A music foundation that runs an orchestra of automated instruments wants one more member: a wheeled robotic musical instrument that plays very quiet noises. Its audience sits within a few metres, in small halls and galleries, so the sound has to be made acoustically, without loudspeakers. The foundation's technician will set it up in their own hall, connect it to their sequencer and look after it.

The score asks for eight soft breath tones of different pitch, each with its own loudness, two sustained grating sounds that can be retuned by hand, three dry rattles and one bright jingle. One person wheels the instrument on stage between pieces, parks it and plugs it in. It is used indoors only.

The maker is an instrument workshop with wood and metal machine tools, sheet-metal work, welding and an electronics bench. Regional suppliers offer casting, moulding, printing, cutting, gear work and coating.

| Need | Target or limit |
|---|---|
| Number | 1 a year |
| Size, ready to roll | at most 1000 long, 400 wide, 900 mm high |
| Mass | at most 25 kg |
| Handle height | 700 to 900 mm |
| Push or pull on the handle | 200 N |
| Someone leaning on the top | 300 N down, anywhere |
| Breath tones | eight, between 900 and 1800 Hz |
| Rattles and jingle | at least 10 strikes a second |
| Between notes | no drive runs |
| Supply | 230 V ±10%, 80 W, IEC 60320 C14 inlet, earthed |
| Control | MIDI in and thru, five-pin DIN |
| Repair | everything that sounds reaches the bench without cutting or unsoldering a wire |

**Design reasoning**

**What a whisper on wheels has to survive**

The people set the loads, not the sounds. I take 200 N at the grip, 300 N on the top, a weight of 220 N (22.5 kg, estimated) and 25 N in each string.

**1. One plank carries every voice**

Voices bolted singly to the cart would have to be unwired one by one for repair. Instead they all hang from one mahogany plank, 768 x 120 x 35 mm, which lifts off as a unit. Both strings start and end on it, but the rear horn's passes under the gantry's beam, so it comes off first and is tuned anew.

Three bolts hold it: an M12 on a front gantry and an M10 through each handle tube. Using the handle saves a second pair of posts. The worst place for 300 N is the nose, 157 mm beyond the front bolt: 47 N m. Even across a whistle seat, where about 80 mm of width remains, that is under 3 MPa; mahogany breaks at about 70.

**2. Eight breaths without a blower**

A central blower with eight valves would run between notes, and its valves would click. Each tone therefore has its own 40 mm fan, which sucks air through a brass can sunk in the plank. Fan speed sets the loudness.

- The cans have bores of 22 to 29 mm and cavities of 4.4 to 8.3 cm³. I estimate 1510 down to 1100 Hz.
- Each can has two 3 mm holes. A hollow nose on the lid brings them within 1.8 mm of each other.
- The hole tone is half the jet speed over the gap, so 1510 Hz needs 5.44 m/s. Over two holes that is 1.2 x 5.44² = 36 Pa. The fan gives 50 Pa, but on low mains at full load only 0.9² x 50 = 40 Pa; a gap of 2 mm would need 44 Pa.
- A flat lid would leave a 14 mm gap and need 42 m/s, or about 2 kPa. No small quiet fan gives that.

**3. Grating sounds from rubbed strings**

A toothed acetal wheel on a small gear motor rubs a 0.5 mm steel string, which pulls on a brass membrane in a horn. A bow would need a return stroke; a wheel sustains.

- Each string bends 3 to 3.5 degrees over its wheel, so at 25 N it presses with 1.3 to 1.5 N.
- At a friction of 0.3 the 7 mm wheel radius needs 3 mN m. The motor is rated at 60 mN m.
- The motor slides in its bracket's slots to set the rub.
- Guitar machine heads with 14:1 worms tune the strings and hold themselves.

The horns and trumpets are PA12, printed: their domes, throats and mounting shelves would need several moulds for one instrument a year.

**4. Rattles and jingle**

A motor with a crank needs a run-up for a single stroke. Organ pallet magnets strike once per pulse and rest on felt. Three shake film cans with steel shot; a larger one shakes two sleigh bells.

The magnet works against its return spring: 0.8 N/mm x 5.5 mm = 4.4 N at 10 mm from the hinge, or 44 mN m, against 0.1 N m rated and an estimated 0.07 N m with the gap fully open. On low mains 0.9² x 70 = 57 mN m still beats the spring. The bells' magnet gives 0.2 N m against its spring's 86 mN m. At 210 degrees/s, 7 degrees out and back gives 15 strikes a second.

**5. A cart that does not rattle**

Four wheels rock on an uneven floor; three do not. Two 400 mm wheels run on 6001 bearings, and an 80 mm braked caster carries the nose.

- The rails are 25 x 25 x 2 tube in 304 at axle height. The deck lies between them, with the boards above and the heavy supply below.
- The handle leans back 26 degrees, which puts the grip 117 mm behind the tyres and leaves room to walk.
- 200 N at the grip, 591 mm above the rails, gives 59 N m in each tube: about 48 MPa at the foot, with the plank's bracing ignored.
- The 16 mm axle is turned to 12 mm for the bearings. Even 500 N on one wheel, 24 mm from the shoulder, gives 71 MPa.
- A steel bar 58 mm above the floor guards the supply from below.
- On its wheels alone the cart would tip. The centre of mass lies about 120 mm ahead of the axle (estimate), so 300 N more than 88 mm behind the axle would tip it back, and at a front corner it would go over while the caster trails. The rails therefore run on, in front past the caster's swing and behind to the backs of the tyres. Under each of their four ends a leg with a plastic plug ends 10 mm above the floor.
- By the time the rear stops touch, the grip has swung 31 mm back and they 10 mm forward, so 300 N on the grip gives 300 x 158 = 47 N m against 220 x 310 = 68 N m. When a front stop touches, the cart leans 4 degrees. The plank's edge has then moved from 60 to 92 mm off the middle, still inside the line from stop to tyre, which passes at 110 mm.
- The rear stops then carry about 410 N. Even all on one, 157 mm behind the handle's foot, that is 64 N m, or about 52 MPa in the rail.

**6. Silent power**

All loads together draw 4.1 A at 12 V, or 49 W. A potted 80 VA toroid, a bridge rectifier and a 33,000 µF capacitor feed them; nothing in the supply needs a cooling fan, as the rectifier passes its 4.1 x 2 = 8 W to the deck. Idle voltage is 14.4 V, and just under 16 V on high mains; the fans bear 16 V, and their controllers scale the duty to the rail, so they keep their volts. Each fan channel is smoothed to DC, so its switching does not sing.

Mains enters a welded, earthed steel box, partitioned from the MIDI sockets. Its two-pole switch cuts every drive.

**7. Wires that leave with the plank**

One loom runs in releasable ties under the plank and drops to the boards. It ends in the plugs of two terminal strips. The front motor's leads cross the gantry in the 6 mm gap under the plank.

**How the pieces are made**

- Rails, posts, handle tubes, stop legs and flat bars: sawn, drilled where needed, then TIG welded.
- Deck, plates, inlet box and motor brackets: laser-cut, with bends or threads where needed.
- Axle, spacers, sleeve, cans and string fittings: turned.
- Plank: routed from both sides, drilled from the edges, oiled.
- Peg block, which carries the rear tuner: sawn mahogany, drilled and oiled.
- Fan gaskets: cut from foam. Circuit boards: FR4, soldered.
- Membranes: laser-cut brass shim.
- Horns and trumpets: sintered nylon, painted.
- String wheels: turned, hobbed and broached.
- Bought: wheels, caster, bearings, tube plugs, fans, gear motors, magnets, machine heads, film cans, bells, supply parts and screws.

**Order of assembly**

1. Weld the frame with its stop legs, the gantry, guard and inlet box; press the plugs into the legs.
2. Bolt on the deck with its supply, then the box and guard.
3. Fit the boards and the gantry, then the caster and wheels.
4. On the bench, glue cans, sleeve and sockets into the plank; screw on fans, motors, tuners, magnets and horns; lay the loom.
5. Lower the plank and fit its three bolts.
6. Push in the front trumpet, which passes under the gantry's beam, and tighten its set screw.
7. Plug in, string, set the motors and tune.

For repair the trumpet and the rear horn's string come out first, then the plank lifts off.

**Check against the brief**

The foundation's answers on jammed wheels and on sills still hold up the release.

| Target | Verdict |
|---|---|
| Number | met: nothing needs a mould |
| Size | met: 874 x 350 x 812 mm, caster leading, of 1000 x 400 x 900 |
| Mass | 22.5 kg estimated; to be weighed |
| Handle height | met: 804 mm, between 700 and 900 |
| 200 N on the handle | strength met, about 53 MPa in the rail at the axle hole, of 205; stability missed if a wheel jams or the caster is braked |
| 300 N on the top | strength met, 120 MPa of 205; stability met, at the ends by the floor stops |
| Breath tones | 1100 to 1510 Hz estimated; to be tested, as is how far the loudness can vary before a tone breaks |
| Strikes | 15 a second estimated; to be tested |
| Between notes | met: every drive is switched off; transformer hum to be tested |
| Supply | C14 inlet met; earth met, wired to studs in box and frame; power met at 230 V: 49 W of load, 8 W in the rectifier and about 10 W in the transformer make 67 W of 80, and the winding carries about 4.1 / 0.62 = 6.6 A of 8; at 253 V the magnets take about a fifth more, which comes near 80 W, so it has to be measured and their duty capped if it goes over; on low mains at full load the fan gives 40 Pa, and the highest whistle needs 36; to be tested |
| MIDI | met: two five-pin DIN sockets, in and thru |
| Repair | met: three bolts, one trumpet, one string and the plugs |

The highest stress from the 300 N is in an M10 bolt. At a rear corner of the plank the load puts about 315 N on one bolt, 20.5 mm from its handle tube: 6.5 N m, or about 120 MPa in the thread. With the load at the plank's nose, 392 N hangs on the beam's middle: 392 x 185 / 4 = 18 N m, or 91 MPa beside the bolt hole. 304 yields at about 205 MPa.

**Weak spots**

- The cart leans 3 to 4 degrees before a floor stop touches. It should be parked with the caster swung forward; then 300 N at a front corner doesn't lean it.
- A sill or cable more than 10 mm high catches the floor stops; there the cart has to be lifted over. This stays open: the foundation must name the highest one on the way to its stage, and if it is higher, the stops have to fold up.
- If the caster jams or its brake is on, a push of about 77 N at the grip lifts the rear wheels, and the front stops hold the cart only up to about 100 N. If the rear wheels jam, a pull of about 33 N tips the cart back onto the rear stops, which hold it only up to about 85 N. 200 N both ways is beyond any cart of 25 kg and 1000 mm (245 x 500 = 123 N m against 200 x 700 = 140 N m), so the foundation must say which limit gives way.
- The highest whistle uses 36 of the fan's 50 Pa, or of 40 on low mains, so the cans still have to be voiced on the bench.
- The string wheels wear. They pull off their shafts.
- The third and eighth fans sit above the horns, so changing one means unscrewing a horn.
- Control is open loop, and the only off switch is at the tail.

design.py (build123d, millimetres) builds the pieces and their assembly, and ends with product, the parts list, where each made piece names the folder of its shop programs. Its other words: bodies: what moves as one, the first standing still; joins: how the copies of a body hold; joints: a tree, each at 0 in the pose drawn; stops: copies that meet at the end of a range; couples: gears, screws, belts and cables; rolls: how it runs on the floor; springs: their two ends; cables: drawn only; order: each copy with the way it comes from, and how far; show: about six seconds of the product at work; along: threaded on before the wire is fixed; yearly: how many are made in a year; spec: the ratings, loads, sizes and flows of such a product; drives: what moves each axis; unit: two parts of one bought reducer or screw. Part 1 of 3:

FILE: design.py
"""Eight fans suck air through can whistles sunk in the plank, two toothed wheels rub strings that pull on
horn membranes, and four pallet magnets shake three film cans and two sleigh bells.
x runs across the cart, the nose points to -y, and the origin lies on the floor under the axle."""

from functools import cache
from math import acos, asin, atan, copysign, cos, hypot, pi, radians, sin, tan

from build123d import *


SIDES = (-1, 1)
UP = (Align.CENTER, Align.CENTER, Align.MIN)
DOWN = (Align.CENTER, Align.CENTER, Align.MAX)
CLEAR = {3: 3.4, 4: 4.5, 6: 6.6, 8: 9, 10: 11, 12: 13}  # clearance holes by thread
EDGE, FINE_EDGE, THREAD_EDGE = 0.5, 0.3, 1.2  # chamfers on turned ends

# ---------------------------------------------------------------- frame
TUBE, TUBE_R = 25, 3
TUBE_WALL = 2
AXLE_Z = 200
RAIL_X, RAIL_FRONT = 92.5, -542  # the rails reach past the caster's swing and to the backs of the tyres, where they carry the floor stops
RAIL_REAR = 200
RAIL_BOTTOM, RAIL_TOP = AXLE_Z - TUBE / 2, AXLE_Z + TUBE / 2
RAIL_GAP = 2 * RAIL_X - TUBE
STOP_CLEAR, PLUG_HEAD, PLUG_DEPTH, PLUG_PRESS = 10, 5, 12, 0.06
STOP_YS, STOP_Z = (RAIL_FRONT + TUBE / 2, RAIL_REAR - TUBE / 2), STOP_CLEAR + PLUG_HEAD  # the legs' lower ends
STOP_L = RAIL_BOTTOM - STOP_Z
CAP_T = 2
KEY_HOLE = 12  # lets a foot screw's head into the rail
AXLE_D, AXLE_HOLE, AXLE_END = 16, 16.2, 175
JOURNAL_D, SHOULDER_X, AXLE_THREAD = 12, 117, 21  # for 6001 bearings and an M12 nut
JOURNAL_PLAY, CENTRE_HOLE = 0.02, 4
CENTRE_DEPTH = CENTRE_HOLE / 2 / tan(radians(30))

NOSE_T, NOSE_FRONT, NOSE_REAR = 8, -482, -376
DECK_T, DECK_W, DECK_FRONT, DECK_REAR = 3, RAIL_GAP - 2, -400, -12
DECK_UNDER = RAIL_BOTTOM + NOSE_T
DECK_TOP = DECK_UNDER + DECK_T
NOSE_SCREWS = [(x, -389) for x in (-67, 0, 67)]
BEARER_W, BEARER_Y = 25, -42
BEARER_SCREWS = [(s * 45, BEARER_Y) for s in SIDES]
TAIL_FRONT, TAIL_REAR = 9, 83

HANDLE_LEAN, HANDLE_Y, GRIP_AT = 26, 29, 658
GRIP_D, GRIP_L, GRIP_EDGE, GRIP_SUNK, GRIP_NOTCH = 16, 270, 1, 2, 16.2  # the weld that closes the tubes' ends round the grip is ground smooth and not drawn
GRIP_Y = HANDLE_Y + GRIP_AT * sin(radians(HANDLE_LEAN))
GRIP_Z = RAIL_TOP + GRIP_AT * cos(radians(HANDLE_LEAN))
TRUNNION_AT, TRUNNION_L = 288, 80
TRUNNION_Y = HANDLE_Y + TRUNNION_AT * sin(radians(HANDLE_LEAN))
TRUNNION_Z = RAIL_TOP + TRUNNION_AT * cos(radians(HANDLE_LEAN))
BUSH_D, BUSH_HOLE = 16, 16.1

POST_Y, BEAM_TOP, BEAM_T, BEAM_L = -356, 447, 10, 2 * RAIL_X + TUBE
FOOT_L, FOOT_T, FOOT_PITCH = 80, 10, 56
POST_Z = RAIL_TOP + FOOT_T
POST_L = BEAM_TOP - BEAM_T - POST_Z
VENT = 3  # lets the air out of a post as it is welded shut
FLANGE_D, FLANGE_T = 25, 6  # the plank sleeve's flange, between beam and plank
SHANK_D, SHANK_HOLE, SHANK_PROUD = 18, 18.1, 0.3  # its shank stands proud under the bolt's head, so the bolt clamps steel only

GUARD_W, GUARD_T, GUARD_Z = 25, 10, 58
GUARD_LEGS = (-248, 19)
GUARD_Y = sum(GUARD_LEGS) / 2
GUARD_L = GUARD_LEGS[1] - GUARD_LEGS[0] + GUARD_T
LEG_L = DECK_UNDER - GUARD_Z - GUARD_T
LEG_THREAD, LEG_DRILL = 12, 16

# ---------------------------------------------------------------- wheels and caster
WHEEL_X, RIM_R, RIM_W, RIM_INSIDE, TYRE_W = 141, 162, 28, 143, 40
HUB_W, HUB_R, SPOKES, SPOKE_T = 48, 26, 7, 8
BEARING_D, BEARING_W, RING_D, BEARING_PRESS = 28, 8, 17.1, 0.06  # 6001
SLEEVE_D, SLEEVE_BORE, SPACER_L, WASHER_L = 16, 12.2, 20, 4
CENTRING_D, NECK_L = 23, 3  # the spacer's middle centres it in the hub's bore of 24, and its necks meet the inner rings
HUB_FLOAT = 0.2  # the spacer is longer than the hub's shoulders, so the nut clamps the inner rings only
OUTER_BEARING_X = SHOULDER_X + BEARING_W + SPACER_L

CASTER_Y, CASTER_TOP, CASTER_PLATE_T = -438, 111, 2.5
CASTER_HOLES = [(sx * 38, sy * 30) for sy in SIDES for sx in SIDES]
CASTER_R, CASTER_W, TRAIL = 40, 32, 35
PEDAL_PIVOT, PEDAL_SWING = (-50, 92), 14
PILLAR_D, PILLAR_L = 20, RAIL_BOTTOM - CASTER_TOP

# ---------------------------------------------------------------- plank and whistles
PLANK_L, PLANK_W, PLANK_T, PLANK_Y = 768, 120, 35, -129
PLANK_Z = BEAM_TOP + FLANGE_T
SEATS = [-320 + 62 * n for n in range(8)]
SEAT_BORE, SEAT_MOUTH = 24, 30
BASS_BORE, BASS_MOUTH, BASS_DEPTH = 42, 48, 12
PLENUM_D, PLENUM_DEPTH = 33, 21  # leaves 5 between can and fan
SOCKET_D, SOCKET_L, SOCKET_BORE, SOCKET_DEPTH, SOCKET_HOLE = 16, 24, 10.2, 20, 16.1
# The cavities, of 4.4 to 8.3 cm3, resonate at 1510 to 1100 Hz. The lid's nose shortens the jet to JET_GAP, so that its hole tone
# (half its speed over the gap) reaches these pitches at 5.4 to 4.0 m/s: 36 to 19 Pa over both holes, of the fan's 50 Pa.
CUP_D, CUP_H, JET_D, JET_GAP, JET_T = 32, 16, 3, 1.8, 1
CUP_BORES = [22 + n for n in range(8)]  # the widest can sounds lowest
LID_D, LID_T, LID_SEAT, LID_NOSE_D, LID_BORE = 30.1, 1, 30.2, 10, 8
LID_H = CUP_H - JET_T - JET_GAP
FAN, FAN_H, FAN_PITCH, FAN_BORE, FAN_BLADES = 40, 20, 32, 38, 7  # 40 mm fan standard
GASKET_T, GASKET_BORE, RECESS_D, RECESS_DEPTH = 2, 34, 40.4, 1.4  # the fan's corners seat on the wood, and the foam is squeezed 30%
FAN_Z = PLANK_Z - FAN_H
FAN_HOLES = [(sx * FAN_PITCH / 2, sy * FAN_PITCH / 2) for sy in SIDES for sx in SIDES]

# ---------------------------------------------------------------- horns
HORN_R, HORN_WALL, THROAT_R, COLLAR_R = 66, 3, 9, 16
SPIGOT_R, SPIGOT_L, SPIGOT_PLAY = 12, 13, 0.15
TRUMPET_WALL, LIP_H, LIP_W = 2.2, 1, 2.5
LOCK_Y, LOCK_BOSS_X, LOCK_BOSS_D, LOCK_DEPTH, INSERT_D, INSERT_L = -16, 20, 7.6, 1, 4, 4  # a set screw holds the front trumpet
SEAM_W, SEAM_H, EAR_SIZE, EAR_HEAD_D = 1.2, 0.7, (14, 12), 8
MEMBRANE_T, MEMBRANE_SCREWS, NYLON_PILOT = 0.5, 6, 2.3
FRONT_HORN = (0, -196, 345)
FRONT_TOP, FRONT_DEPTH, FRONT_SEAT, FRONT_COLLAR, SHELF_T, SHELF_L = 70, 28, 12, 20, 6, 66
FRONT_MEMBRANE_D, FRONT_SCREW_R = 100, 45
FRONT_CORNER, FRONT_WALL_T, SHELF_W = 16, 4, 100
FRONT_EARS, FRONT_BOSSES, STRING_WINDOW = [(s * 58, 4) for s in SIDES], [(s * 53, 54) for s in SIDES], (29, 52)
FRONT_HANGERS = [(-32, -26), (32, -26), (0, 34)]
SHELF_ACCESS_D = 7  # lets the driver through to the second fan's screws
HANGER_D, HANGER_L = 8, PLANK_Z - FRONT_HORN[2] - FRONT_TOP
FRONT_TRUMPET_R, FRONT_TRUMPET_L, FRONT_FLARE, FRONT_SLANT = 14.5, 171, 10.3, 39
REAR_HORN = (0, 73.5, 366)
REAR_T, REAR_COLLAR, NECK_W, REAR_FOOT_T, REAR_FOOT_L = 12, 56, 100, 6, 72
REAR_MEMBRANE_D, REAR_SCREW_R, REAR_EAR_R, REAR_EAR_ANGLES = 112, 50, 70, (30, 150, 270)
STRING_HOLE, LEAD_HOLE, REAR_FORK_W = (-32, 52), (-26, 70), 26
LEAD_SLOT_X, LEAD_SLOT_W = -18, 5  # opens the leads' hole upward, so the horn comes off with the wiring in place
REAR_FOOT_SCREWS = [(s * 40, y) for s in SIDES for y in (36, 62)]
REAR_BEND_R, REAR_BEND, REAR_ROOT_R, REAR_MOUTH_R = 195, 52, 14, 47
BUTTON_D, BUTTON_L, BUTTON_HEAD_D, BUTTON_HEAD_T, BUTTON_EYE, BUTTON_EYE_D = 4, 8, 8, 2, 5, 1.5

# ---------------------------------------------------------------- string drives
STRING_D = 0.5  # steel music wire, taut on its roller at about 25 N as it is for playing
WHEEL_XS = (41, 44)  # where the straight line from each button to its roller or saddle crosses the wheel
MOTOR_YS, MOTOR_ZS = (-408, 166), (429.5, 434)
MOTOR_D, MOTOR_L, MOTOR_PITCH, MOTOR_BOSS = 25, 52, 17, 7  # 25 mm gear motor's face
SHAFT_D, SHAFT_FLAT, SHAFT_L, FLAT_L = 4, 1.5, 12, 8
BRACKET_T, BRACKET_W, BRACKET_FOOT, BRACKET_BEND, BRACKET_CORNER, MOTOR_PILOT = 2, 30, 30, 2, 6, 7.2
BRACKET_DROP, BRACKET_SLOT = 21.5, 8  # the motor slides in slots, which sets how hard its wheel rubs; the key passes beside the wheel
BRACKET_SCREWS = [(-20, s * 8) for s in SIDES]
MODULE, TEETH, RUB_HUB_D, RUB_HUB_L, RUB_PRESS = 0.7, 18, 9, 0.5, 0.04
TOOTH_W = FLAT_L - RUB_HUB_L
RUB_R = MODULE * (TEETH + 2) / 2
MOTOR_FACE_XS = [x + TOOTH_W / 2 - SHAFT_L for x in WHEEL_XS]
TUNER_X, TUNER_Y, TUNER_RATIO, TUNER_PLATE_T = 45, -457, 14, 1.2
NOTCH_DEPTH, NOTCH_X, NOTCH_FRONT, NOTCH_REAR, NOTCH_R = 7, 34, -480, -430, 4
TUNER_WOOD = PLANK_T - NOTCH_DEPTH
TUNER_BOSS, TUNER_SCREWS, WORM_AT = 4, (-15, 19), (10, 4.5)
PEG_D, PEG_L, PEG_EYE, PEG_EYE_D = 6, 26, 21, 2.1  # a stock guitar machine head's post
# A roller is pinned to each post through its eye. It runs in the wood, as a classical guitar's does, and takes the string beyond it.
ROLLER_D, ROLLER_HOLE, ROLLER_BORE, ROLLER_TOP, ROLLER_STEP, ROLLER_L, ROLLER_PIN = 10, 10.3, 6.1, 6, 34, 48, 2
ROLLER_DEPTH = PEG_L + 1 - ROLLER_TOP
TIP_D, WAIST_D, WAIST_R, WAIST_AT = 6, 4, 2, 50
BLOCK_FACE_X, BLOCK_Y, BLOCK_FRONT, BLOCK_REAR, BLOCK_SCREWS = -1, 219, -35, 27, [(-16, s * 17) for s in SIDES]
SADDLE_AT, SADDLE_L, SADDLE_WAIST, SADDLE_HOLE = (-27, -8), 50, 46.5, 6.1  # in the peg block; it holds the rear string up behind its wheel

# ---------------------------------------------------------------- shakers and bells
MAGNET_X, SHAKER_YS, BELL_Y = -30, (-95, -137, -53), -292
BELL_SCALE, STROKE = 1.25, 7  # the bells' magnet against a shaker's; degrees of swing
HINGE, POLE_X, COIL_R, COIL_TOP, TIP_X, ARM_T = (5, -29), 15, 11, -40, 52, 2
CORE_R, YOKE_T = 4.5, 3  # the core, and the yoke's back and bottom, which carry its flux
SPRING_WIRE, SPRING_BORE = 0.8, 2 * CORE_R + 1
MAGNET_SCREW, FELT_X, MAGNET_FOOT_T = (16, 15.5), 28, 2
CAN_D, CAN_H, CAN_WALL, CAN_LID_T, CAN_BEAD = 31, 50, 0.8, 1.2, 0.4  # 35 mm film can
SHOT_D = 6
BELL_D, BELL_PITCH, BELL_NECK, BELL_BAR = 28, 34, 3, (12, 46, 2)

# ---------------------------------------------------------------- boards and supply
CARD_L, CARD_W, CARD_T, CARD_HOLE, STANDOFF_L = 160, 100, 1.6, 3.2, 20  # eurocard
CARD_Z = DECK_TOP + STANDOFF_L
CARD_TOP = CARD_Z + CARD_T
FAN_CARD_Y, HUB_CARD_Y = -287, -38
FAN_CARD_HOLES = [(sx * 45, sy * 75) for sy in SIDES for sx in SIDES]
HUB_CARD_HOLES = [(sx * 65, y) for y in (-45, 18) for sx in SIDES]
STANDOFFS = [(x, y + FAN_CARD_Y) for x, y in FAN_CARD_HOLES] + [(x, y + HUB_CARD_Y) for x, y in HUB_CARD_HOLES]
POLE, TERMINAL_W, FAN_ENTRY = 5.08, 9, 12
# terminals on their board: x, y, turn, poles, height
FAN_STRIP, FAN_POWER, FAN_LINK = (-34, 0, 90, 28, 22), (-14, -74, 0, 4, 12), (13, -74, 0, 3, 14)
HUB_STRIP, HUB_POWER = (2, -44, 0, 20, 12), (73, -18, 90, 4, 12)
HUB_IN, HUB_THRU = (-73, -22, 90, 3, 14), (-73, 36, 90, 3, 14)
FAN_POLES = [7 * (n // 2) + 3 * (n % 2) for n in range(8)]  # plus; the next pole is the switched return
LOAD_POLES = [2 + 3 * n for n in range(6)]  # three shakers, the bells, two motors; poles 0 and 1 feed the fan board's link

# The toroid is potted in its case, centre and all, so the bolt locates it and clamps no winding; the mains cable's sheath ends in the potting.
TOROID_Y, TOROID_D, TOROID_HOLE, TOROID_H, TOROID_DISC = -111, 96, 10.5, 44, 70
TOROID_Z = DECK_UNDER - TOROID_H
OUTLET_D, OUTLET_L, SECONDARY_Z = 12, 42, TOROID_Z + 8
BRIDGE_AT, BRIDGE, BRIDGE_H, BRIDGE_PITCH = (-62, -152), 28.5, 11, 18
AC_TABS, DC_TABS = ((-1, -1), (1, 1)), ((1, -1), (-1, 1))  # KBPC25: AC on one diagonal, plus and minus on the other
ELCO_AT, ELCO_D, ELCO_L, ELCO_POSTS = (-5, -205, 150), 65, 80, 28
ELCO_SCREWS = [(ELCO_AT[0] + s * 18, ELCO_AT[1]) for s in SIDES]
BAND_T, BAND_W, BAND_SLIT, BAND_TURN, BAND_LUG_T, BAND_FOOT = 1, 24, 5, 45, 2, (48, 14, 4)  # the capacitor's clamp
BAND_SCREW_R = ELCO_D / 2 + 7
FUSE_X, FUSE_BODY, FUSE_PITCH, FUSE_BASE_T, FUSE_TABS = -12, (30, 12, 14), 40, 2.5, 24  # the secondary's fuse, under the bearer
FUSE_SCREWS = [(FUSE_X + s * FUSE_PITCH / 2, BEARER_Y) for s in SIDES]
CLIP_R, CLIP_W, CLIP_T, CLIP_REACH = 5, 10, 1, 11  # holds the mains cable under the bearer
JUNCTION_Y, JUNCTION_H = -127, 8
GROMMET_HOLE, DECK_GROMMET, TAIL_GROMMET = 12, (-62, -185), (-34, 50)
BOX_W, BOX_L, BOX_H, BOX_T, BOX_BEND, BOX_FLANGE, BOX_Y = 126, 54, 48, 1.5, 1.5, 15, 55
BOX_LIP, PARTITION_X = 0.5, -10  # the partition shuts the mains off from the MIDI sockets and their grommet
BOX_Z = DECK_UNDER - BOX_H
BOX_SCREWS = [(sx * (BOX_W / 2 + 9), sy * 14) for sy in SIDES for sx in SIDES]
PORT_Z, INLET_X, INLET_CUT, INLET_BARB = 26, 24, (47.5, 27.5), 0.7  # snap-in IEC 60320 C14 with fuse and switch
DIN_XS, DIN_HOLE, DIN_PITCH, DIN_FLANGE_T = (-46, -23), 15.2, 22.2, 1  # five-pin DIN sockets
SOCKET_PLATE = (46, 32)
GLAND_X, GLAND_HOLE, SHEATH = 35, 12.2, 6.2
MAINS_Z, CLIP_SCREW = RAIL_BOTTOM - CLIP_R, (GLAND_X - CLIP_REACH, BEARER_Y)
EARTH_AT, EARTH_NUT_H, LUG_T, LUG_L = (-2, -10), 3.2, 0.8, 12
PORT_SCREWS = [(x, PORT_Z + s * DIN_PITCH / 2) for x in DIN_XS for s in SIDES]

WIRE, WIRE_GAP, FEED = 1.2, 1.5, 2  # over the insulation: 0.25 and 0.75 mm2
LOOM_X, LOOM_Y, LANE_X, LANE_Z = -73, -161, -26.5, 435
WRAP_D, WRAP_LOW, WRAP_HIGH = 14, 255, 425
TIE_T, TIE_W, TIE_EYE = 1, 5, 8
PLANK_TIES = [(LANE_X + 10.5, (SEATS[n] + SEATS[n + 1]) / 2) for n in (0, 1, 3, 5)]
LOOM_TIE = (-50, LOOM_Y - 18.2)  # carries all leads where they leave the plank
DECK_TIE = (-74, FAN_CARD_Y)

# pilot holes in the plank's underside: diameter, depth, places
PILOTS = [
    (2, 14, [(x, seat + y) for seat in SEATS for x, y in FAN_HOLES]),
    (2, 17, [(MAGNET_X - MAGNET_SCREW[0], y + s * MAGNET_SCREW[1] * k) for y, k in [*((y, 1) for y in SHAKER_YS), (BELL_Y, BELL_SCALE)] for s in SIDES]),
    (2, 17, [(s * (face + x), at + s * y) for s, face, at in zip((1, -1), MOTOR_FACE_XS, MOTOR_YS) for x, y in BRACKET_SCREWS]),
    (3, 22, [(x, FRONT_HORN[1] + y) for x, y in FRONT_HANGERS]),
    (3, 22, [(x, REAR_HORN[1] + y) for x, y in REAR_FOOT_SCREWS]),
    (3, 22, [(BLOCK_FACE_X + x, BLOCK_Y + y) for x, y in BLOCK_SCREWS]),
    (2, 17, PLANK_TIES + [LOOM_TIE]),
]
FAN_SCREWS, MAGNET_SCREWS, MOTOR_MOUNTS, HANGERS, REAR_MOUNTS, BLOCK_MOUNTS, TIE_SCREWS = (row[2] for row in PILOTS)
TUNER_PILOT = (1.6, 11)


# ================================================================ sketches
def profile(points, plane=Plane.XZ):
    """A closed outline; on Plane.XZ its points are (radius, height) of a piece turned about z."""
    with BuildSketch(plane) as outline:
        Polygon(*points, align=None)
    return outline.sketch


def tube_section(plane):
    with BuildSketch(plane) as section:
        RectangleRounded(TUBE, TUBE, TUBE_R)
        RectangleRounded(TUBE - 2 * TUBE_WALL, TUBE - 2 * TUBE_WALL, TUBE_R - TUBE_WALL, mode=Mode.SUBTRACT)
    return section.sketch


def circles(places, d, plane=Plane.XY):
    with BuildSketch(plane) as holes:
        with Locations(*places):
            Circle(d / 2)
    return holes.sketch


def hexagon(across, z=0):
    with BuildSketch(Plane.XY.offset(z)) as outline:
        RegularPolygon(across / 2, 6, major_radius=False)
    return outline.sketch


def drilled(d, depth):
    """Half section of a blind hole from z = 0 down, with its drill point."""
    return profile([(0, 0), (d / 2, 0), (d / 2, -depth), (0, -depth - 0.3 * d)])


def ring(radius, count):
    return [(radius * cos(2 * pi * n / count), radius * sin(2 * pi * n / count)) for n in range(count)]


def across_y(y):
    """The plane at y on which a sketch's points are (x, z); it looks toward -y."""
    return Plane.XZ.offset(-y)


@cache
def pilot_hole(d, depth):
    with BuildPart() as hole:
        revolve(drilled(d, depth), Axis.Z)
    return hole.part


def sleeve(d, bore, length, edge=EDGE):
    with BuildPart() as piece:
        Cylinder(d / 2, length, align=UP)
        chamfer(piece.edges().filter_by(GeomType.CIRCLE), edge)
        Hole(bore / 2)
    return piece.part


def disc(d, bore, thickness):
    with BuildPart() as piece:
        with BuildSketch():
            Circle(d / 2)
            Circle(bore / 2, mode=Mode.SUBTRACT)
        extrude(amount=thickness)
    return piece.part


# ================================================================ frame
def make_rail():
    with BuildPart() as rail:
        extrude(tube_section(across_y(RAIL_REAR)), RAIL_REAR - RAIL_FRONT)
        extrude(circles([(0, 0)], AXLE_HOLE, Plane.YZ), TUBE, both=True, mode=Mode.SUBTRACT)
        foot_screws = [(0, POST_Y + s * FOOT_PITCH / 2) for s in SIDES]
        extrude(circles(foot_screws, CLEAR[6]), TUBE, mode=Mode.SUBTRACT)
        extrude(circles(foot_screws, KEY_HOLE), -TUBE, mode=Mode.SUBTRACT)
    return rail.part


def make_rail_cap():
    with BuildPart() as cap:
        with BuildSketch():
            RectangleRounded(TUBE, TUBE, TUBE_R)
        extrude(amount=CAP_T)
    return cap.part


def make_stop_leg():
    with BuildPart() as leg:
        extrude(tube_section(Plane.XY), STOP_L)
    return leg.part


def make_stop_plug():
    """Bought; z = 0 is the leg's lower end."""
    inside = TUBE - 2 * TUBE_WALL + PLUG_PRESS
    with BuildPart() as plug:
        with BuildSketch():
            RectangleRounded(TUBE, TUBE, TUBE_R)
        extrude(amount=-PLUG_HEAD)
        with BuildSketch():
            RectangleRounded(inside, inside, TUBE_R - TUBE_WALL)
        extrude(amount=PLUG_DEPTH)
    return plug.part


def make_axle():
    r, j = AXLE_D / 2, (JOURNAL_D - JOURNAL_PLAY) / 2
    half = [(r, SHOULDER_X - EDGE), (r - EDGE, SHOULDER_X), (j, SHOULDER_X), (j, AXLE_END - THREAD_EDGE), (j - THREAD_EDGE, AXLE_END),
            (CENTRE_HOLE / 2, AXLE_END), (0, AXLE_END - CENTRE_DEPTH)]
    with BuildPart() as axle:
        revolve(profile([(x, -z) for x, z in reversed(half)] + half), Axis.Z)
    return axle.part


def make_nose_plate():
    with BuildPart() as plate:
        with BuildSketch():
            with Locations((0, (NOSE_FRONT + NOSE_REAR) / 2 - CASTER_Y)):
                Rectangle(RAIL_GAP, NOSE_REAR - NOSE_FRONT)
            with Locations(*CASTER_HOLES):
                Circle(CLEAR[8] / 2, mode=Mode.SUBTRACT)
            with Locations(*[(x, y - CASTER_Y) for x, y in NOSE_SCREWS]):
                Circle(8 / 2, mode=Mode.SUBTRACT)  # M8
        extrude(amount=NOSE_T)
    return plate.part


def make_deck_bearer():
    with BuildPart() as bearer:
        Box(RAIL_GAP, BEARER_W, NOSE_T, align=UP)
        with Locations(*[(x, 0) for x, _ in BEARER_SCREWS]):
            Hole(8 / 2)  # M8
        with Locations(*[(x, 0) for x, _ in (*FUSE_SCREWS, CLIP_SCREW)]):
            Hole(3 / 2)  # M3
    return bearer.part


def make_tail_plate():
    with BuildPart() as plate:
        with BuildSketch():
            with Locations((0, (TAIL_FRONT + TAIL_REAR) / 2)):
                Rectangle(RAIL_GAP, TAIL_REAR - TAIL_FRONT)
            with Locations((0, GUARD_LEGS[1])):
                Circle(CLEAR[6] / 2, mode=Mode.SUBTRACT)
            with Locations(TAIL_GROMMET):
                Circle(GROMMET_HOLE / 2, mode=Mode.SUBTRACT)
            with Locations((EARTH_AT[0], EARTH_AT[1] + BOX_Y)):
                Circle(CLEAR[4] / 2, mode=Mode.SUBTRACT)
            with Locations(*[(x, y + BOX_Y) for x, y in BOX_SCREWS]):
                Circle(3 / 2, mode=Mode.SUBTRACT)  # M3
        extrude(amount=DECK_T)
    return plate.part


def make_deck():
    holes = [(CLEAR[8], NOSE_SCREWS + BEARER_SCREWS), (CLEAR[3], STANDOFFS + [DECK_TIE]), (CLEAR[10], [(0, TOROID_Y)]),
             (CLEAR[6], [(0, GUARD_LEGS[0])]), (CLEAR[4], ELCO_SCREWS + [BRIDGE_AT]), (GROMMET_HOLE, [DECK_GROMMET])]
    with BuildPart() as deck:
        with BuildSketch():
            with Locations((0, (DECK_FRONT + DECK_REAR) / 2)):
                RectangleRounded(DECK_W, DECK_REAR - DECK_FRONT, 2)
            for d, places in holes:
                with Locations(*places):
                    Circle(d / 2, mode=Mode.SUBTRACT)
        extrude(amount=DECK_T)
    return deck.part


def make_handle_tube():
    with BuildPart() as tube:
        extrude(tube_section(Plane.XY.offset(-TUBE)), TUBE + GRIP_AT + GRIP_SUNK)
        split(bisect_by=Plane.XY.rotated((HANDLE_LEAN, 0, 0)))
        with BuildSketch(Plane.YZ):
            with Locations((0, TRUNNION_AT)):
                Circle(BUSH_HOLE / 2)
            with Locations((0, GRIP_AT)):
                Circle(GRIP_NOTCH / 2)
        extrude(amount=TUBE, both=True, mode=Mode.SUBTRACT)
    return tube.part


def make_handle_bush():
    return sleeve(BUSH_D, 10, TUBE)  # M10


def make_grip():
    with BuildPart() as grip:
        Cylinder(GRIP_D / 2, GRIP_L)
        chamfer(grip.edges().filter_by(GeomType.CIRCLE), GRIP_EDGE)
    return grip.part


def make_post():
    with BuildPart() as post:
        extrude(tube_section(Plane.XY), POST_L)
    return post.part


def make_beam():
    with BuildPart() as beam:
        Box(BEAM_L, TUBE, BEAM_T, align=DOWN)
        Hole(CLEAR[12] / 2)
    return beam.part


def make_post_foot():
    with BuildPart() as foot:
        Box(TUBE, FOOT_L, FOOT_T, align=UP)
        with GridLocations(0, FOOT_PITCH, 1, 2):
            Hole(6 / 2)  # M6
        Hole(VENT / 2)
    return foot.part


def make_plank_sleeve():
    """Glued through the plank; z = 0 is the face of the flange on which the plank lies."""
    b, r, f, top = CLEAR[12] / 2, SHANK_D / 2, FLANGE_D / 2, PLANK_T + SHANK_PROUD
    with BuildPart() as piece:
        revolve(profile([(b, -FLANGE_T), (f - EDGE, -FLANGE_T), (f, EDGE - FLANGE_T), (f, 0), (r, 0), (r, top - FINE_EDGE), (r - FINE_EDGE, top), (b, top)]), Axis.Z)
    return piece.part


def make_guard_bar():
    with BuildPart() as bar:
        Box(GUARD_W, GUARD_L, GUARD_T, align=UP)
        with Locations((0, JUNCTION_Y - GUARD_Y)):
            Hole(3 / 2)  # M3
    return bar.part


def make_guard_leg():
    with BuildPart() as leg:
        Box(GUARD_W, GUARD_T, LEG_L, align=DOWN)
        revolve(drilled(5, LEG_DRILL), Axis.Z, mode=Mode.SUBTRACT)
        Cylinder(6 / 2, LEG_THREAD, align=DOWN, mode=Mode.SUBTRACT)  # M6
    return leg.part


def make_caster_pillar():
    return sleeve(PILLAR_D, CLEAR[8], PILLAR_L)


def make_bearing_spacer():
    b, r, c, h = SLEEVE_BORE / 2, SLEEVE_D / 2, CENTRING_D / 2, SPACER_L / 2
    half = [(b, h - EDGE), (b + EDGE, h), (r - FINE_EDGE, h), (r, h - FINE_EDGE), (r, h - NECK_L), (c - EDGE, h - NECK_L), (c, h - NECK_L - EDGE)]
    with BuildPart() as spacer:
        revolve(profile([(x, h + z) for x, z in half] + [(x, h - z) for x, z in reversed(half)]), Axis.Z)
    return spacer.part


def make_axle_collar():
    return sleeve(SLEEVE_D, SLEEVE_BORE, WASHER_L, FINE_EDGE)


# ================================================================ wheels and caster (bought)
def make_wheel():
    """Seven-spoke wheel about z; +z is its outer side."""
    h, w = HUB_W / 2, RIM_W / 2
    inner_seat, outer_seat = BEARING_W - h, BEARING_W + SPACER_L - HUB_FLOAT - h
    with BuildPart() as wheel:
        with BuildSketch() as star:
            with PolarLocations(0, SPOKES):
                Polygon((0, -SPOKE_T / 2 - 2), (RIM_INSIDE + 6, -SPOKE_T / 2 + 1), (RIM_INSIDE + 6, SPOKE_T / 2 - 1), (0, SPOKE_T / 2 + 2), align=None)
            fillet(star.vertices().filter_by(lambda v: Vector(v).length < HUB_R), 17)
        extrude(amount=h, both=True)
        flank = [(0, h), (HUB_R, h), (62, 12), (RIM_INSIDE + 8, 9)]
        revolve(profile(flank + [(r, -z) for r, z in reversed(flank)]), Axis.Z, mode=Mode.INTERSECT)
        for reach, thick in ((6.5, 2), (5, 5.5)):  # ribs along the spokes
            with BuildSketch():
                with PolarLocations(0, SPOKES):
                    Polygon((0, -reach - 2.5), (RIM_INSIDE + 3, -reach), (RIM_INSIDE + 3, reach), (0, reach + 2.5), align=None)
            extrude(amount=thick, both=True)
        Cylinder(56, 4)
        rim = [(RIM_INSIDE, 4), (RIM_INSIDE + 4, 9), (RIM_R - 9, 11), (RIM_R - 7, w), (RIM_R, w), (RIM_R, w - 2.5), (RIM_R - 7, w - 4)]
        revolve(profile(rim + [(r, -z) for r, z in reversed(rim)]), Axis.Z)
        with Locations(Rot(0, 0, 77) * Pos(RIM_INSIDE - 2, 0) * Rot(0, 90, 0)):
            Cylinder(5, 10)  # valve boss
        b = (BEARING_D - BEARING_PRESS) / 2
        revolve(profile([(0, -h), (b + EDGE, -h), (b, EDGE - h), (b, inner_seat), (b - 2, inner_seat), (b - 2, outer_seat), (b, outer_seat), (b, h - 1), (b + 1, h), (0, h)]), Axis.Z, mode=Mode.SUBTRACT)
    return wheel.part


def make_tyre():
    r, w = TYRE_W / 2, RIM_W / 2
    centre = AXLE_Z - r
    with BuildPart() as tyre:
        with BuildSketch(Plane.XZ):
            with BuildLine():
                Polyline((RIM_R, w), (RIM_R, w - 2.5), (RIM_R - 7, w - 4), (RIM_R - 7, 4 - w), (RIM_R, 2.5 - w), (RIM_R, -w))
                ThreePointArc((RIM_R, -w), (centre - 9, 1.4 - r), (centre, -r))
                ThreePointArc((centre, -r), (AXLE_Z, 0), (centre, r))
                ThreePointArc((centre, r), (centre - 9, r - 1.4), (RIM_R, w))
            make_face()
            with Locations((centre, 0)):
                with PolarLocations(r, 8, start_angle=-56, angular_range=112, endpoint=True):
                    Rectangle(1.6, 1, mode=Mode.SUBTRACT)  # tread grooves
        revolve(axis=Axis.Z)
    return tyre.part


def make_inner_ring():
    return disc(RING_D, JOURNAL_D, BEARING_W)


def make_outer_ring():
    return disc(BEARING_D, RING_D + 0.1, BEARING_W)


def make_caster_plate():
    with BuildPart() as plate:
        with BuildSketch():
            RectangleRounded(96, 80, 10)
            with Locations(*CASTER_HOLES):
                Circle(CLEAR[8] / 2, mode=Mode.SUBTRACT)
            Circle(6.1, mode=Mode.SUBTRACT)
        extrude(amount=-CASTER_PLATE_T)
        for r in (32, 21):  # pressed ball races
            revolve(profile([(r - 4, 0), (r + 4, 0), (r + 1.5, 2.5), (r - 1.5, 2.5)]), Axis.Z)
    return plate.part


def make_caster_fork():
    """On the swivel axis, z = 0 on the floor."""
    under, room = CASTER_TOP - CASTER_PLATE_T, CASTER_W / 2 + 2
    with BuildPart() as fork:
        for z, y, wide, long, r in ((97, 0, 66, 66, 32), (66, -10, 54, 64, 16), (CASTER_R, 5 - TRAIL, 44, 32, 4)):
            with BuildSketch(Plane.XY.offset(z)):
                with Locations((0, y)):
                    RectangleRounded(wide, long, r)
        loft(ruled=True)
        extrude(circles([(-TRAIL, CASTER_R)], 22, Plane.YZ), room + 3, both=True)
        extrude(profile([(-15, 96), (-52, 99), (-59, 92), (-56, 80), (-43, 74), (-42, CASTER_R), (-20, 60)], Plane.YZ), room + 3, both=True)
        with Locations((0, 0, 84)):
            Box(2 * room, 200, 84, align=DOWN, mode=Mode.SUBTRACT)
        with Locations((0, -63, 84)):
            Box(2 * room, 60, 20, align=UP, mode=Mode.SUBTRACT)
        with Locations((0, -36, 84)):
            Box(2 * room, 12, 4, align=UP)  # the pedal's rest
        revolve(profile([(0, 97), (33, 97), (33, under - 0.05), (6, under - 0.05), (6, CASTER_TOP + 0.05), (10, CASTER_TOP + 0.05), (7, CASTER_TOP + 3), (0, CASTER_TOP + 3)]), Axis.Z)
        extrude(circles([PEDAL_PIVOT], 5, Plane.YZ), room + 4.5, both=True)
        extrude(circles([(-TRAIL, CASTER_R)], 12, Plane.YZ), room, both=True)
        with BuildSketch(Plane.YZ.offset(room)) as head:
            with Locations((-TRAIL, CASTER_R)):
                RegularPolygon(6.5, 6, major_radius=False)
        extrude(amount=9)
        extrude(head.sketch.moved(Pos(-2 * room, 0, 0)), -9)
    return fork.part


def make_caster_lock():
    """The red swivel lock at the front of the fork's crown."""
    with BuildPart() as lock:
        with BuildSketch(Plane.XY.offset(98)):
            Circle(39)
            Circle(33, mode=Mode.SUBTRACT)
            with Locations((0, -30)):
                Rectangle(2 * (CASTER_W / 2 + 2), 30, mode=Mode.INTERSECT)
        extrude(amount=9)
    return lock.part


def make_caster_pedal():
    """About its pivot; the shoe meets the tread at the end of its swing."""
    shoe_r, at, back = 3, radians(42), radians(-PEDAL_SWING)
    y = -TRAIL - (CASTER_R + shoe_r) * sin(at) - PEDAL_PIVOT[0]
    z = CASTER_R + (CASTER_R + shoe_r) * cos(at) - PEDAL_PIVOT[1]
    shoe = (y * cos(back) - z * sin(back), y * sin(back) + z * cos(back))
    with BuildPart() as pedal:
        with BuildSketch(Plane.YZ):
            Polygon((12, -4), (12, -1.5), (3, 8), (-14, 8), (-14, 0), (shoe[0] - 2, shoe[1]), (shoe[0] + 1, shoe[1]), (-4, -4), align=None)
            with Locations(shoe):
                Circle(shoe_r)
            Circle(2.6, mode=Mode.SUBTRACT)
        extrude(amount=CASTER_W / 2 + 1.7, both=True)
        extrude(profile([(-12, 8), (-44, -2), (-55, -5), (-56, -10), (-53, -10), (-52, -8), (-44, -9), (-12, -3)], Plane.YZ), 21, both=True)
        with Locations(Pos(0, -28, 3) * Rot(17.4, 0, 0)):
            Box(22, 20, 3, mode=Mode.SUBTRACT)  # release tongue's recess
            with GridLocations(32, 8, 2, 3):
                Cylinder(2, 2)
    return pedal.part


def make_caster_hub():
    half = [(6.05, CASTER_W / 2 + 1.8), (11, CASTER_W / 2 + 1.8), (12, 9), (24, 8), (27, 15), (31, 15)]
    with BuildPart() as hub:
        revolve(profile(half + [(r, -z) for r, z in reversed(half)]), Axis.Z)
    return hub.part


def make_caster_tread():
    with BuildPart() as tread:
        with BuildSketch(Plane.XZ) as section:
            with Locations(((CASTER_R + 31) / 2, 0)):
                Rectangle(CASTER_R - 31, CASTER_W)
            fillet(section.vertices().group_by(Axis.X)[-1], 6)
        revolve(axis=Axis.Z)
    return tread.part


# ================================================================ plank and whistles
def make_plank():
    """z = 0 is the underside; x and y are the cart's."""
    with BuildPart() as plank:
        with BuildSketch():
            with Locations((0, PLANK_Y)):
                SlotOverall(PLANK_L, PLANK_W, rotation=90)
        extrude(amount=PLANK_T)
        with Locations(*[(0, y, PLANK_T) for y in SEATS[:-1]]):
            CounterSinkHole(SEAT_BORE / 2, SEAT_MOUTH / 2, counter_sink_angle=90)
        with Locations((0, SEATS[-1], PLANK_T)):
            CounterSinkHole(BASS_BORE / 2, BASS_MOUTH / 2, BASS_DEPTH, counter_sink_angle=90)
            Hole(SEAT_BORE / 2)
        extrude(circles([(0, y) for y in SEATS], PLENUM_D), PLENUM_DEPTH, mode=Mode.SUBTRACT)
        extrude(circles([(0, y) for y in SEATS], RECESS_D), RECESS_DEPTH, mode=Mode.SUBTRACT)
        with Locations((0, POST_Y)):
            Hole(SHANK_HOLE / 2)
        with BuildSketch(Plane.XY.offset(PLANK_T)):
            with Locations((NOTCH_X + PLANK_W / 4, (NOTCH_FRONT + NOTCH_REAR) / 2)):
                RectangleRounded(PLANK_W / 2, NOTCH_REAR - NOTCH_FRONT, NOTCH_R)
        extrude(amount=-NOTCH_DEPTH, mode=Mode.SUBTRACT)
        with Locations((TUNER_X, TUNER_Y)):
            Hole(ROLLER_HOLE / 2)
        with Locations(*[(TUNER_X, TUNER_Y + y, TUNER_WOOD) for y in TUNER_SCREWS]):
            add(pilot_hole(*TUNER_PILOT), mode=Mode.SUBTRACT)
        with Locations(*[Pos(s * PLANK_W / 2, TRUNNION_Y, TRUNNION_Z - PLANK_Z) * Rot(0, s * 90, 0) for s in SIDES]):
            add(pilot_hole(SOCKET_HOLE, SOCKET_L), mode=Mode.SUBTRACT)
        for d, depth, places in PILOTS:
            with Locations(*[Pos(x, y) * Rot(180, 0, 0) for x, y in places]):
                add(pilot_hole(d, depth), mode=Mode.SUBTRACT)
    return plank.part


def make_plank_socket():
    """Takes the tip of a trunnion bolt; its mouth is at z = 0."""
    r, b = SOCKET_D / 2, SOCKET_BORE / 2
    with BuildPart() as socket:
        revolve(profile([(0, -SOCKET_L), (r - EDGE, -SOCKET_L), (r, EDGE - SOCKET_L), (r, -EDGE), (r - EDGE, 0), (b + EDGE, 0), (b, -EDGE),
                         (b, -SOCKET_DEPTH), (0, -SOCKET_DEPTH)]), Axis.Z)
    return socket.part


def make_peg_block():
    """Carries the rear tuner on its face x = 0; z = 0 lies against the plank."""
    with BuildPart() as block:
        with Locations((0, BLOCK_FRONT)):
            Box(TUNER_WOOD, BLOCK_REAR - BLOCK_FRONT, TUNER_WOOD, align=(Align.MAX, Align.MIN, Align.MAX))
        with Locations(*BLOCK_SCREWS):
            Hole(CLEAR[4] / 2)
        extrude(circles([(0, -TUNER_WOOD / 2)], ROLLER_HOLE, Plane.YZ), -TUNER_WOOD, mode=Mode.SUBTRACT)
        extrude(circles([SADDLE_AT], SADDLE_HOLE, Plane.YZ), -TUNER_WOOD, mode=Mode.SUBTRACT)
        with Locations(*[Pos(0, y, -TUNER_WOOD / 2) * Rot(0, 90, 0) for y in TUNER_SCREWS]):
            add(pilot_hole(*TUNER_PILOT), mode=Mode.SUBTRACT)
    return block.part


def make_whistle_cup(number):
    """Stands on its rim; the jet hole's edges stay sharp."""
    with BuildPart() as cup:
        Cylinder(CUP_D / 2, CUP_H, align=UP)
        Cylinder(CUP_BORES[number - 1] / 2, CUP_H - JET_T, align=UP, mode=Mode.SUBTRACT)
        Cylinder(LID_SEAT / 2, LID_T, align=UP, mode=Mode.SUBTRACT)
        Hole(JET_D / 2)
    return cup.part


def make_whistle_lid():
    """Lies in the cup's rim; its hollow nose carries the second jet hole."""
    with BuildPart() as lid:
        Cylinder(LID_D / 2, LID_T, align=UP)
        Cylinder(LID_NOSE_D / 2, LID_H, align=UP)
        Cylinder(LID_BORE / 2, LID_H - JET_T, align=UP, mode=Mode.SUBTRACT)
        Hole(JET_D / 2)
    return lid.part


def make_fan_gasket():
    return disc(FAN, GASKET_BORE, GASKET_T)


def make_fan_frame():
    """Frame, struts, stator and sleeve bearing; the air leaves at z = 0."""
    with BuildPart() as frame:
        with BuildSketch():
            RectangleRounded(FAN, FAN, 3)
            Circle(FAN_BORE / 2, mode=Mode.SUBTRACT)
            with Locations(*FAN_HOLES):
                Circle(CLEAR[3] / 2, mode=Mode.SUBTRACT)
        extrude(amount=FAN_H)
        Box(FAN - 1, 2.5, 2, align=UP)
        Box(2.5, FAN - 1, 2, align=UP)
        revolve(profile([(0, 0), (10, 0), (10, 2.5), (3.5, 2.5), (3.5, 5), (8, 5), (8, 13), (3.5, 13), (3.5, 16), (1.03, 16), (1.03, 3), (0, 3)]), Axis.Z)
    return frame.part


def make_fan_rotor():
    """Impeller with magnet ring and shaft; turning about +z it drives the air down."""
    with BuildPart() as blade:
        for r, chord, pitch in ((9.5, 13, 58), (FAN_BORE / 2 - 1.6, 16, 40)):
            with BuildSketch(Plane.YZ.offset(r)):
                with Locations((0, 11)):
                    Rectangle(chord, 0.9, rotation=pitch)
        loft()
    with BuildPart() as rotor:
        with PolarLocations(0, FAN_BLADES):
            add(blade.part)
        Cylinder(FAN_BORE / 2 - 0.6, FAN_H, align=UP, mode=Mode.INTERSECT)
        revolve(profile([(0, 3.05), (1, 3.05), (1, 16.05), (8.4, 16.05), (8.4, 3.5), (10.5, 3.5), (10.5, 17), (9, 18.5), (0, 18.5)]), Axis.Z)
    return rotor.part


# ================================================================ horns
def make_front_horn():
    """About the trumpet's axis y; y = 0 is the front face, the membrane looks to the rear."""
    seat_r, socket = FRONT_MEMBRANE_D / 2, SPIGOT_R + SPIGOT_PLAY
    with BuildPart() as horn:
        with BuildSketch(Plane.XZ) as shield:
            Circle(HORN_R)
            Rectangle(2 * HORN_R, FRONT_TOP, align=(Align.CENTER, Align.MIN))
            fillet(shield.vertices().group_by(Axis.Y)[-1], FRONT_CORNER)
        extrude(amount=-FRONT_DEPTH)
        fillet(horn.faces().sort_by(Axis.Y)[0].edges(), 2.5)
        with BuildSketch(across_y(FRONT_DEPTH)) as room:
            Circle(HORN_R - HORN_WALL)
            Rectangle(2 * (HORN_R - HORN_WALL), FRONT_TOP - SHELF_T, align=(Align.CENTER, Align.MIN))
            fillet(room.vertices().group_by(Axis.Y)[-1], FRONT_CORNER - HORN_WALL)
        extrude(amount=FRONT_DEPTH - FRONT_WALL_T, mode=Mode.SUBTRACT)
        with BuildSketch():  # dome and collar
            with BuildLine():
                Polyline((COLLAR_R, -14), (COLLAR_R, -FRONT_COLLAR), (0, -FRONT_COLLAR), (0, FRONT_SEAT), (seat_r, FRONT_SEAT), (seat_r, 0))
                ThreePointArc((seat_r, 0), (35, -9), (COLLAR_R, -14))
            make_face()
        revolve(axis=Axis.Y)
        with BuildSketch():  # seam across the dome
            with BuildLine():
                Polyline((COLLAR_R - 1, -14 - SEAM_H), (COLLAR_R - 1, 1), (seat_r + 2 * SEAM_H, 1), (seat_r + 2 * SEAM_H, 0))
                ThreePointArc((seat_r + 2 * SEAM_H, 0), (35, -9 - SEAM_H), (COLLAR_R - 1, -14 - SEAM_H))
            make_face()
            mirror(about=Plane.YZ)
        extrude(amount=SEAM_W / 2, both=True)
        extrude(circles([(LOCK_Y, 0)], LOCK_BOSS_D, Plane.YZ), -LOCK_BOSS_X)
        half = [(10, -SHELF_L), (SHELF_W / 2, -6), (SHELF_W / 2, HORN_WALL)]
        shelf = [(-x, y) for x, y in reversed(half)] + half
        extrude(profile(shelf, Plane.XY.offset(FRONT_TOP)), -SHELF_T)
        with Locations((0, FRONT_DEPTH + 5, FRONT_TOP)):
            Box(20, 16, SHELF_T, align=DOWN)
        extrude(profile([(1, 36), (1, FRONT_TOP - 1), (-50, FRONT_TOP - 1), (-50, FRONT_TOP - SHELF_T), (-8, 36)], Plane.YZ), 2, both=True)
        with BuildSketch(across_y(2)):
            with Locations(*FRONT_EARS):
                RectangleRounded(*EAR_SIZE, 2.5)
        extrude(amount=6)
        extrude(circles(FRONT_BOSSES, 11, across_y(2)), 5)
        extrude(circles(FRONT_EARS, 4, across_y(5)), 10, mode=Mode.SUBTRACT)
        throat = SPIGOT_L + 0.5 - FRONT_COLLAR
        revolve(profile([(0, FRONT_SEAT), (seat_r - 10, FRONT_SEAT), (seat_r - 11, 2), (THROAT_R, -6), (THROAT_R, throat), (socket, throat),
                         (socket, -FRONT_COLLAR), (0, -FRONT_COLLAR)], Plane.XY), Axis.Y, mode=Mode.SUBTRACT)
        extrude(circles(ring(FRONT_SCREW_R, MEMBRANE_SCREWS), NYLON_PILOT, across_y(FRONT_SEAT)), 10.5, mode=Mode.SUBTRACT)
        with BuildSketch(across_y(FRONT_WALL_T + 0.5)):  # window for the rear membrane's string
            with Locations(STRING_WINDOW):
                SlotOverall(22, 12)
        extrude(amount=12, mode=Mode.SUBTRACT)
        extrude(circles(FRONT_HANGERS, CLEAR[4], Plane.XY.offset(FRONT_TOP)), -SHELF_T, mode=Mode.SUBTRACT)
        fan_screws = [(x, SEATS[1] + y - FRONT_HORN[1]) for x, y in FAN_HOLES if y > 0]
        extrude(circles(fan_screws, SHELF_ACCESS_D, Plane.XY.offset(FRONT_TOP)), -SHELF_T, mode=Mode.SUBTRACT)
        extrude(circles([(LOCK_Y, 0)], CLEAR[3], Plane.YZ), -LOCK_BOSS_X, mode=Mode.SUBTRACT)
        extrude(circles([(LOCK_Y, 0)], INSERT_D, Plane.YZ.offset(-LOCK_BOSS_X)), INSERT_L, mode=Mode.SUBTRACT)
    return horn.part


def make_front_trumpet():
    """Points to -y from its shoulder; the mouth is cut back underneath and has a lip. The pocket in the spigot takes the set screw's tip."""
    long = FRONT_TRUMPET_L + 70
    r = FRONT_TRUMPET_R + long * tan(radians(FRONT_FLARE))
    mouth = Plane((0, -FRONT_TRUMPET_L, 0), z_dir=(0, cos(radians(FRONT_SLANT)), sin(radians(FRONT_SLANT))))
    with BuildPart() as trumpet:
        revolve(profile([(FRONT_TRUMPET_R - LIP_H, 0), (FRONT_TRUMPET_R + LIP_H, 0), (r + LIP_H, -long), (r - LIP_H, -long)], Plane.XY), Axis.Y)
        split(bisect_by=mouth.offset(LIP_W), keep=Keep.BOTTOM)
        revolve(profile([(THROAT_R, SPIGOT_L), (SPIGOT_R - EDGE, SPIGOT_L), (SPIGOT_R, SPIGOT_L - EDGE), (SPIGOT_R, 0), (FRONT_TRUMPET_R, 0), (r, -long),
                         (r - TRUMPET_WALL, -long), (FRONT_TRUMPET_R - TRUMPET_WALL + 1, -6), (THROAT_R + 0.5, 0)], Plane.XY), Axis.Y)
        split(bisect_by=mouth)
        extrude(circles([(FRONT_COLLAR + LOCK_Y, 0)], CLEAR[3], Plane.YZ.offset(-SPIGOT_R)), LOCK_DEPTH, mode=Mode.SUBTRACT)
    return trumpet.part


def make_rear_horn():
    """About the axis y; y = 0 is the membrane's seat, which looks to the front."""
    top, socket = PLANK_Z - REAR_HORN[2], SPIGOT_R + SPIGOT_PLAY
    ears = [(REAR_EAR_R * cos(radians(a)), REAR_EAR_R * sin(radians(a))) for a in REAR_EAR_ANGLES]
    with BuildPart() as horn:
        with BuildSketch():
            with BuildLine():
                Polyline((COLLAR_R, 44), (COLLAR_R, REAR_COLLAR), (0, REAR_COLLAR), (0, 0), (HORN_R - 5, 0), (HORN_R, 3), (HORN_R, REAR_T), (45, REAR_T))
                ThreePointArc((45, REAR_T), (33, 30), (COLLAR_R, 44))
            make_face()
        revolve(axis=Axis.Y)
        with BuildSketch():  # seam round the rim
            with Locations((HORN_R, REAR_T / 2)):
                Rectangle(2 * SEAM_H, SEAM_W)
        revolve(axis=Axis.Y, mode=Mode.SUBTRACT)
        with BuildSketch(across_y(REAR_T)):
            Rectangle(NECK_W, top, align=(Align.CENTER, Align.MIN))
            with Locations(*ears):
                Circle(9)
        extrude(amount=REAR_T - 4)
        with Locations(*[Pos(x, 4, z) * Rot(90, 0, 0) for x, z in ears]):
            Cone(EAR_HEAD_D / 2, EAR_HEAD_D / 3, 2, align=UP)
        for s in SIDES:  # the foot is forked round the last fan
            with Locations((s * (NECK_W - REAR_FORK_W) / 2, 4, top)):
                Box(REAR_FORK_W, REAR_FOOT_L - 4, REAR_FOOT_T, align=(Align.CENTER, Align.MIN, Align.MAX))
            gusset = [(REAR_T - 1, 46), (REAR_T + 8, 46), (REAR_T + 10, top - 14), (REAR_T + 34, top - 10), (REAR_T + 36, top - 1), (REAR_T - 1, top - 1)]
            extrude(profile(gusset, Plane.YZ.offset(s * NECK_W / 2)), -s * 4)
        throat = REAR_COLLAR - SPIGOT_L - 0.5
        revolve(profile([(0, 0), (43, 0), (41, 10), (29, 28), (THROAT_R, 42), (THROAT_R, throat), (socket, throat), (socket, REAR_COLLAR), (0, REAR_COLLAR)], Plane.XY),
                Axis.Y, mode=Mode.SUBTRACT)
        for places, d in ((ring(REAR_SCREW_R, MEMBRANE_SCREWS), CLEAR[3]), ([STRING_HOLE], 8), ([LEAD_HOLE], 12)):
            extrude(circles(places, d, across_y(REAR_T)), REAR_T, mode=Mode.SUBTRACT)
        slot = [(x + s * LEAD_SLOT_W / 2, z) for (x, z), s in ((LEAD_HOLE, -1), (LEAD_HOLE, 1), ((LEAD_SLOT_X, top), 1), ((LEAD_SLOT_X, top), -1))]
        extrude(profile(slot, across_y(REAR_T)), REAR_T, mode=Mode.SUBTRACT)
        extrude(circles(REAR_FOOT_SCREWS, CLEAR[4], Plane.XY.offset(top)), -REAR_FOOT_T, mode=Mode.SUBTRACT)
    return horn.part


def make_rear_trumpet():
    """Leaves its shoulder along +y and curves downward."""
    steps = 8
    with BuildPart() as trumpet:
        for wall, mode in ((0, Mode.ADD), (TRUMPET_WALL, Mode.SUBTRACT)):
            for n in range(steps + 1):
                a = radians(REAR_BEND) * n / steps
                r = REAR_ROOT_R + (REAR_MOUTH_R - REAR_ROOT_R) * (n / steps) ** 1.5 - wall
                with BuildSketch(Plane((0, REAR_BEND_R * sin(a), REAR_BEND_R * (cos(a) - 1)), x_dir=(1, 0, 0), z_dir=(0, cos(a), -sin(a)))):
                    Circle(THROAT_R + 0.5 if wall and not n else r)
            loft(mode=mode)
        revolve(profile([(THROAT_R, -SPIGOT_L), (SPIGOT_R - EDGE, -SPIGOT_L), (SPIGOT_R, EDGE - SPIGOT_L), (SPIGOT_R, 0), (THROAT_R, 0)], Plane.XY), Axis.Y)
    return trumpet.part

def membrane(d, screw_r):
    with BuildPart() as sheet:
        with BuildSketch():
            Circle(d / 2)
            Circle(BUTTON_D / 2 + 0.05, mode=Mode.SUBTRACT)
            with PolarLocations(screw_r, MEMBRANE_SCREWS):
                Circle(CLEAR[3] / 2, mode=Mode.SUBTRACT)
        extrude(amount=MEMBRANE_T)
    return sheet.part


def make_front_membrane():
    return membrane(FRONT_MEMBRANE_D, FRONT_SCREW_R)


def make_rear_membrane():
    return membrane(REAR_MEMBRANE_D, REAR_SCREW_R)


def make_string_button():
    """Its head lies behind the membrane; the string is tied through the eye in front, so it is changed with the horn shut."""
    r, head = BUTTON_D / 2, BUTTON_HEAD_D / 2
    with BuildPart() as button:
        revolve(profile([(0, -BUTTON_HEAD_T), (head, -BUTTON_HEAD_T), (head, 0), (r, 0), (r, BUTTON_L - FINE_EDGE), (r - FINE_EDGE, BUTTON_L), (0, BUTTON_L)]), Axis.Z)
        extrude(circles([(0, BUTTON_EYE)], BUTTON_EYE_D, Plane.YZ), r, both=True, mode=Mode.SUBTRACT)
    return button.part


def make_horn_spacer():
    return sleeve(HANGER_D, CLEAR[4], HANGER_L, FINE_EDGE)


# ================================================================ string drives
def make_motor_bracket():
    """x = 0 is the motor's face, z = 0 the plank's underside."""
    with BuildPart() as bracket:
        with BuildSketch(Plane.XZ) as angle:
            low = -BRACKET_DROP - BRACKET_W / 2
            Polygon((-BRACKET_FOOT, 0), (-BRACKET_FOOT, -BRACKET_T), (0, -BRACKET_T), (0, low), (BRACKET_T, low), (BRACKET_T, 0), align=None)
            fillet(angle.vertices().sort_by_distance((0, -BRACKET_T, 0))[0], BRACKET_BEND)
            fillet(angle.vertices().sort_by_distance((BRACKET_T, 0, 0))[0], BRACKET_BEND + BRACKET_T)
        extrude(amount=BRACKET_W / 2, both=True)
        fillet(bracket.edges().filter_by(Axis.X).group_by(Axis.Z)[0], BRACKET_CORNER)
        with BuildSketch(Plane.YZ):
            with Locations((0, -BRACKET_DROP)):
                SlotCenterToCenter(BRACKET_SLOT, MOTOR_PILOT, rotation=90)
                with GridLocations(MOTOR_PITCH, 0, 2, 1):
                    SlotCenterToCenter(BRACKET_SLOT, CLEAR[3], rotation=90)
        extrude(amount=BRACKET_T, mode=Mode.SUBTRACT)
        extrude(circles(BRACKET_SCREWS, CLEAR[3]), -BRACKET_T, mode=Mode.SUBTRACT)
    return bracket.part


def make_string_motor():
    with BuildPart() as motor:
        r = MOTOR_D / 2
        revolve(profile([(0, -MOTOR_L), (r - 0.3, -MOTOR_L), (r - 0.3, -21), (r, -21), (r, 0), (MOTOR_BOSS / 2, 0), (MOTOR_BOSS / 2, 2.5),
                         (SHAFT_D / 2 + 0.02, 2.5), (SHAFT_D / 2 + 0.02, -10), (0, -10)]), Axis.Z)
        extrude(circles([(0, s * MOTOR_PITCH / 2) for s in SIDES], 3), -6, mode=Mode.SUBTRACT)  # M3
    return motor.part


def make_motor_end_board():
    """Carries the two terminals."""
    with BuildPart() as board:
        Cylinder(MOTOR_D / 2 - 0.5, 1.6, align=DOWN)
        with GridLocations(0, 14, 1, 2):
            Box(2.5, 2.5, 3, align=DOWN)
    return board.part


def make_motor_shaft():
    with BuildPart() as shaft:
        with Locations((0, 0, -10)):
            Cylinder(SHAFT_D / 2, SHAFT_L + 10, align=UP)
        with Locations((SHAFT_FLAT + 1, 0, SHAFT_L - FLAT_L)):
            Box(2, SHAFT_D, SHAFT_L, align=UP, mode=Mode.SUBTRACT)
    return shaft.part


def make_string_wheel():
    """Involute teeth from z = 0 up. The D-shaped bore is pressed over the whole flat of the shaft, until the hub meets its end."""
    pitch_r = MODULE * TEETH / 2
    base_r, root_r = pitch_r * cos(radians(20)), pitch_r - 1.25 * MODULE

    def flank(r, side, turn):
        pressure = acos(min(base_r / r, 1))
        a = turn + side * (pi / 2 / TEETH + tan(radians(20)) - radians(20) - tan(pressure) + pressure)
        return r * cos(a), r * sin(a)

    with BuildPart() as wheel:
        with BuildSketch():
            with BuildLine():
                for n in range(TEETH):
                    turn, onward = 2 * pi * n / TEETH, 2 * pi * (n + 1) / TEETH
                    for side in SIDES:
                        Line(flank(root_r, side, turn), flank(base_r, side, turn))
                        ThreePointArc(*[flank(r, side, turn) for r in (base_r, pitch_r, RUB_R)])
                    RadiusArc(flank(RUB_R, -1, turn), flank(RUB_R, 1, turn), -RUB_R)
                    RadiusArc(flank(root_r, 1, turn), flank(root_r, -1, onward), -root_r)
            make_face()
        extrude(amount=TOOTH_W)
        Cylinder(RUB_HUB_D / 2, RUB_HUB_L, align=DOWN)
        with BuildSketch():
            Circle((SHAFT_D - RUB_PRESS) / 2)
            split(bisect_by=Plane.YZ.offset(SHAFT_FLAT - RUB_PRESS / 2), keep=Keep.BOTTOM)
        extrude(amount=FLAT_L, both=True, mode=Mode.SUBTRACT)
        with Locations((0, 0, -RUB_HUB_L)):
            Cone(SHAFT_D / 2 + FINE_EDGE, 0, SHAFT_D / 2 + FINE_EDGE, align=UP, mode=Mode.SUBTRACT)  # lead-in
    return wheel.part
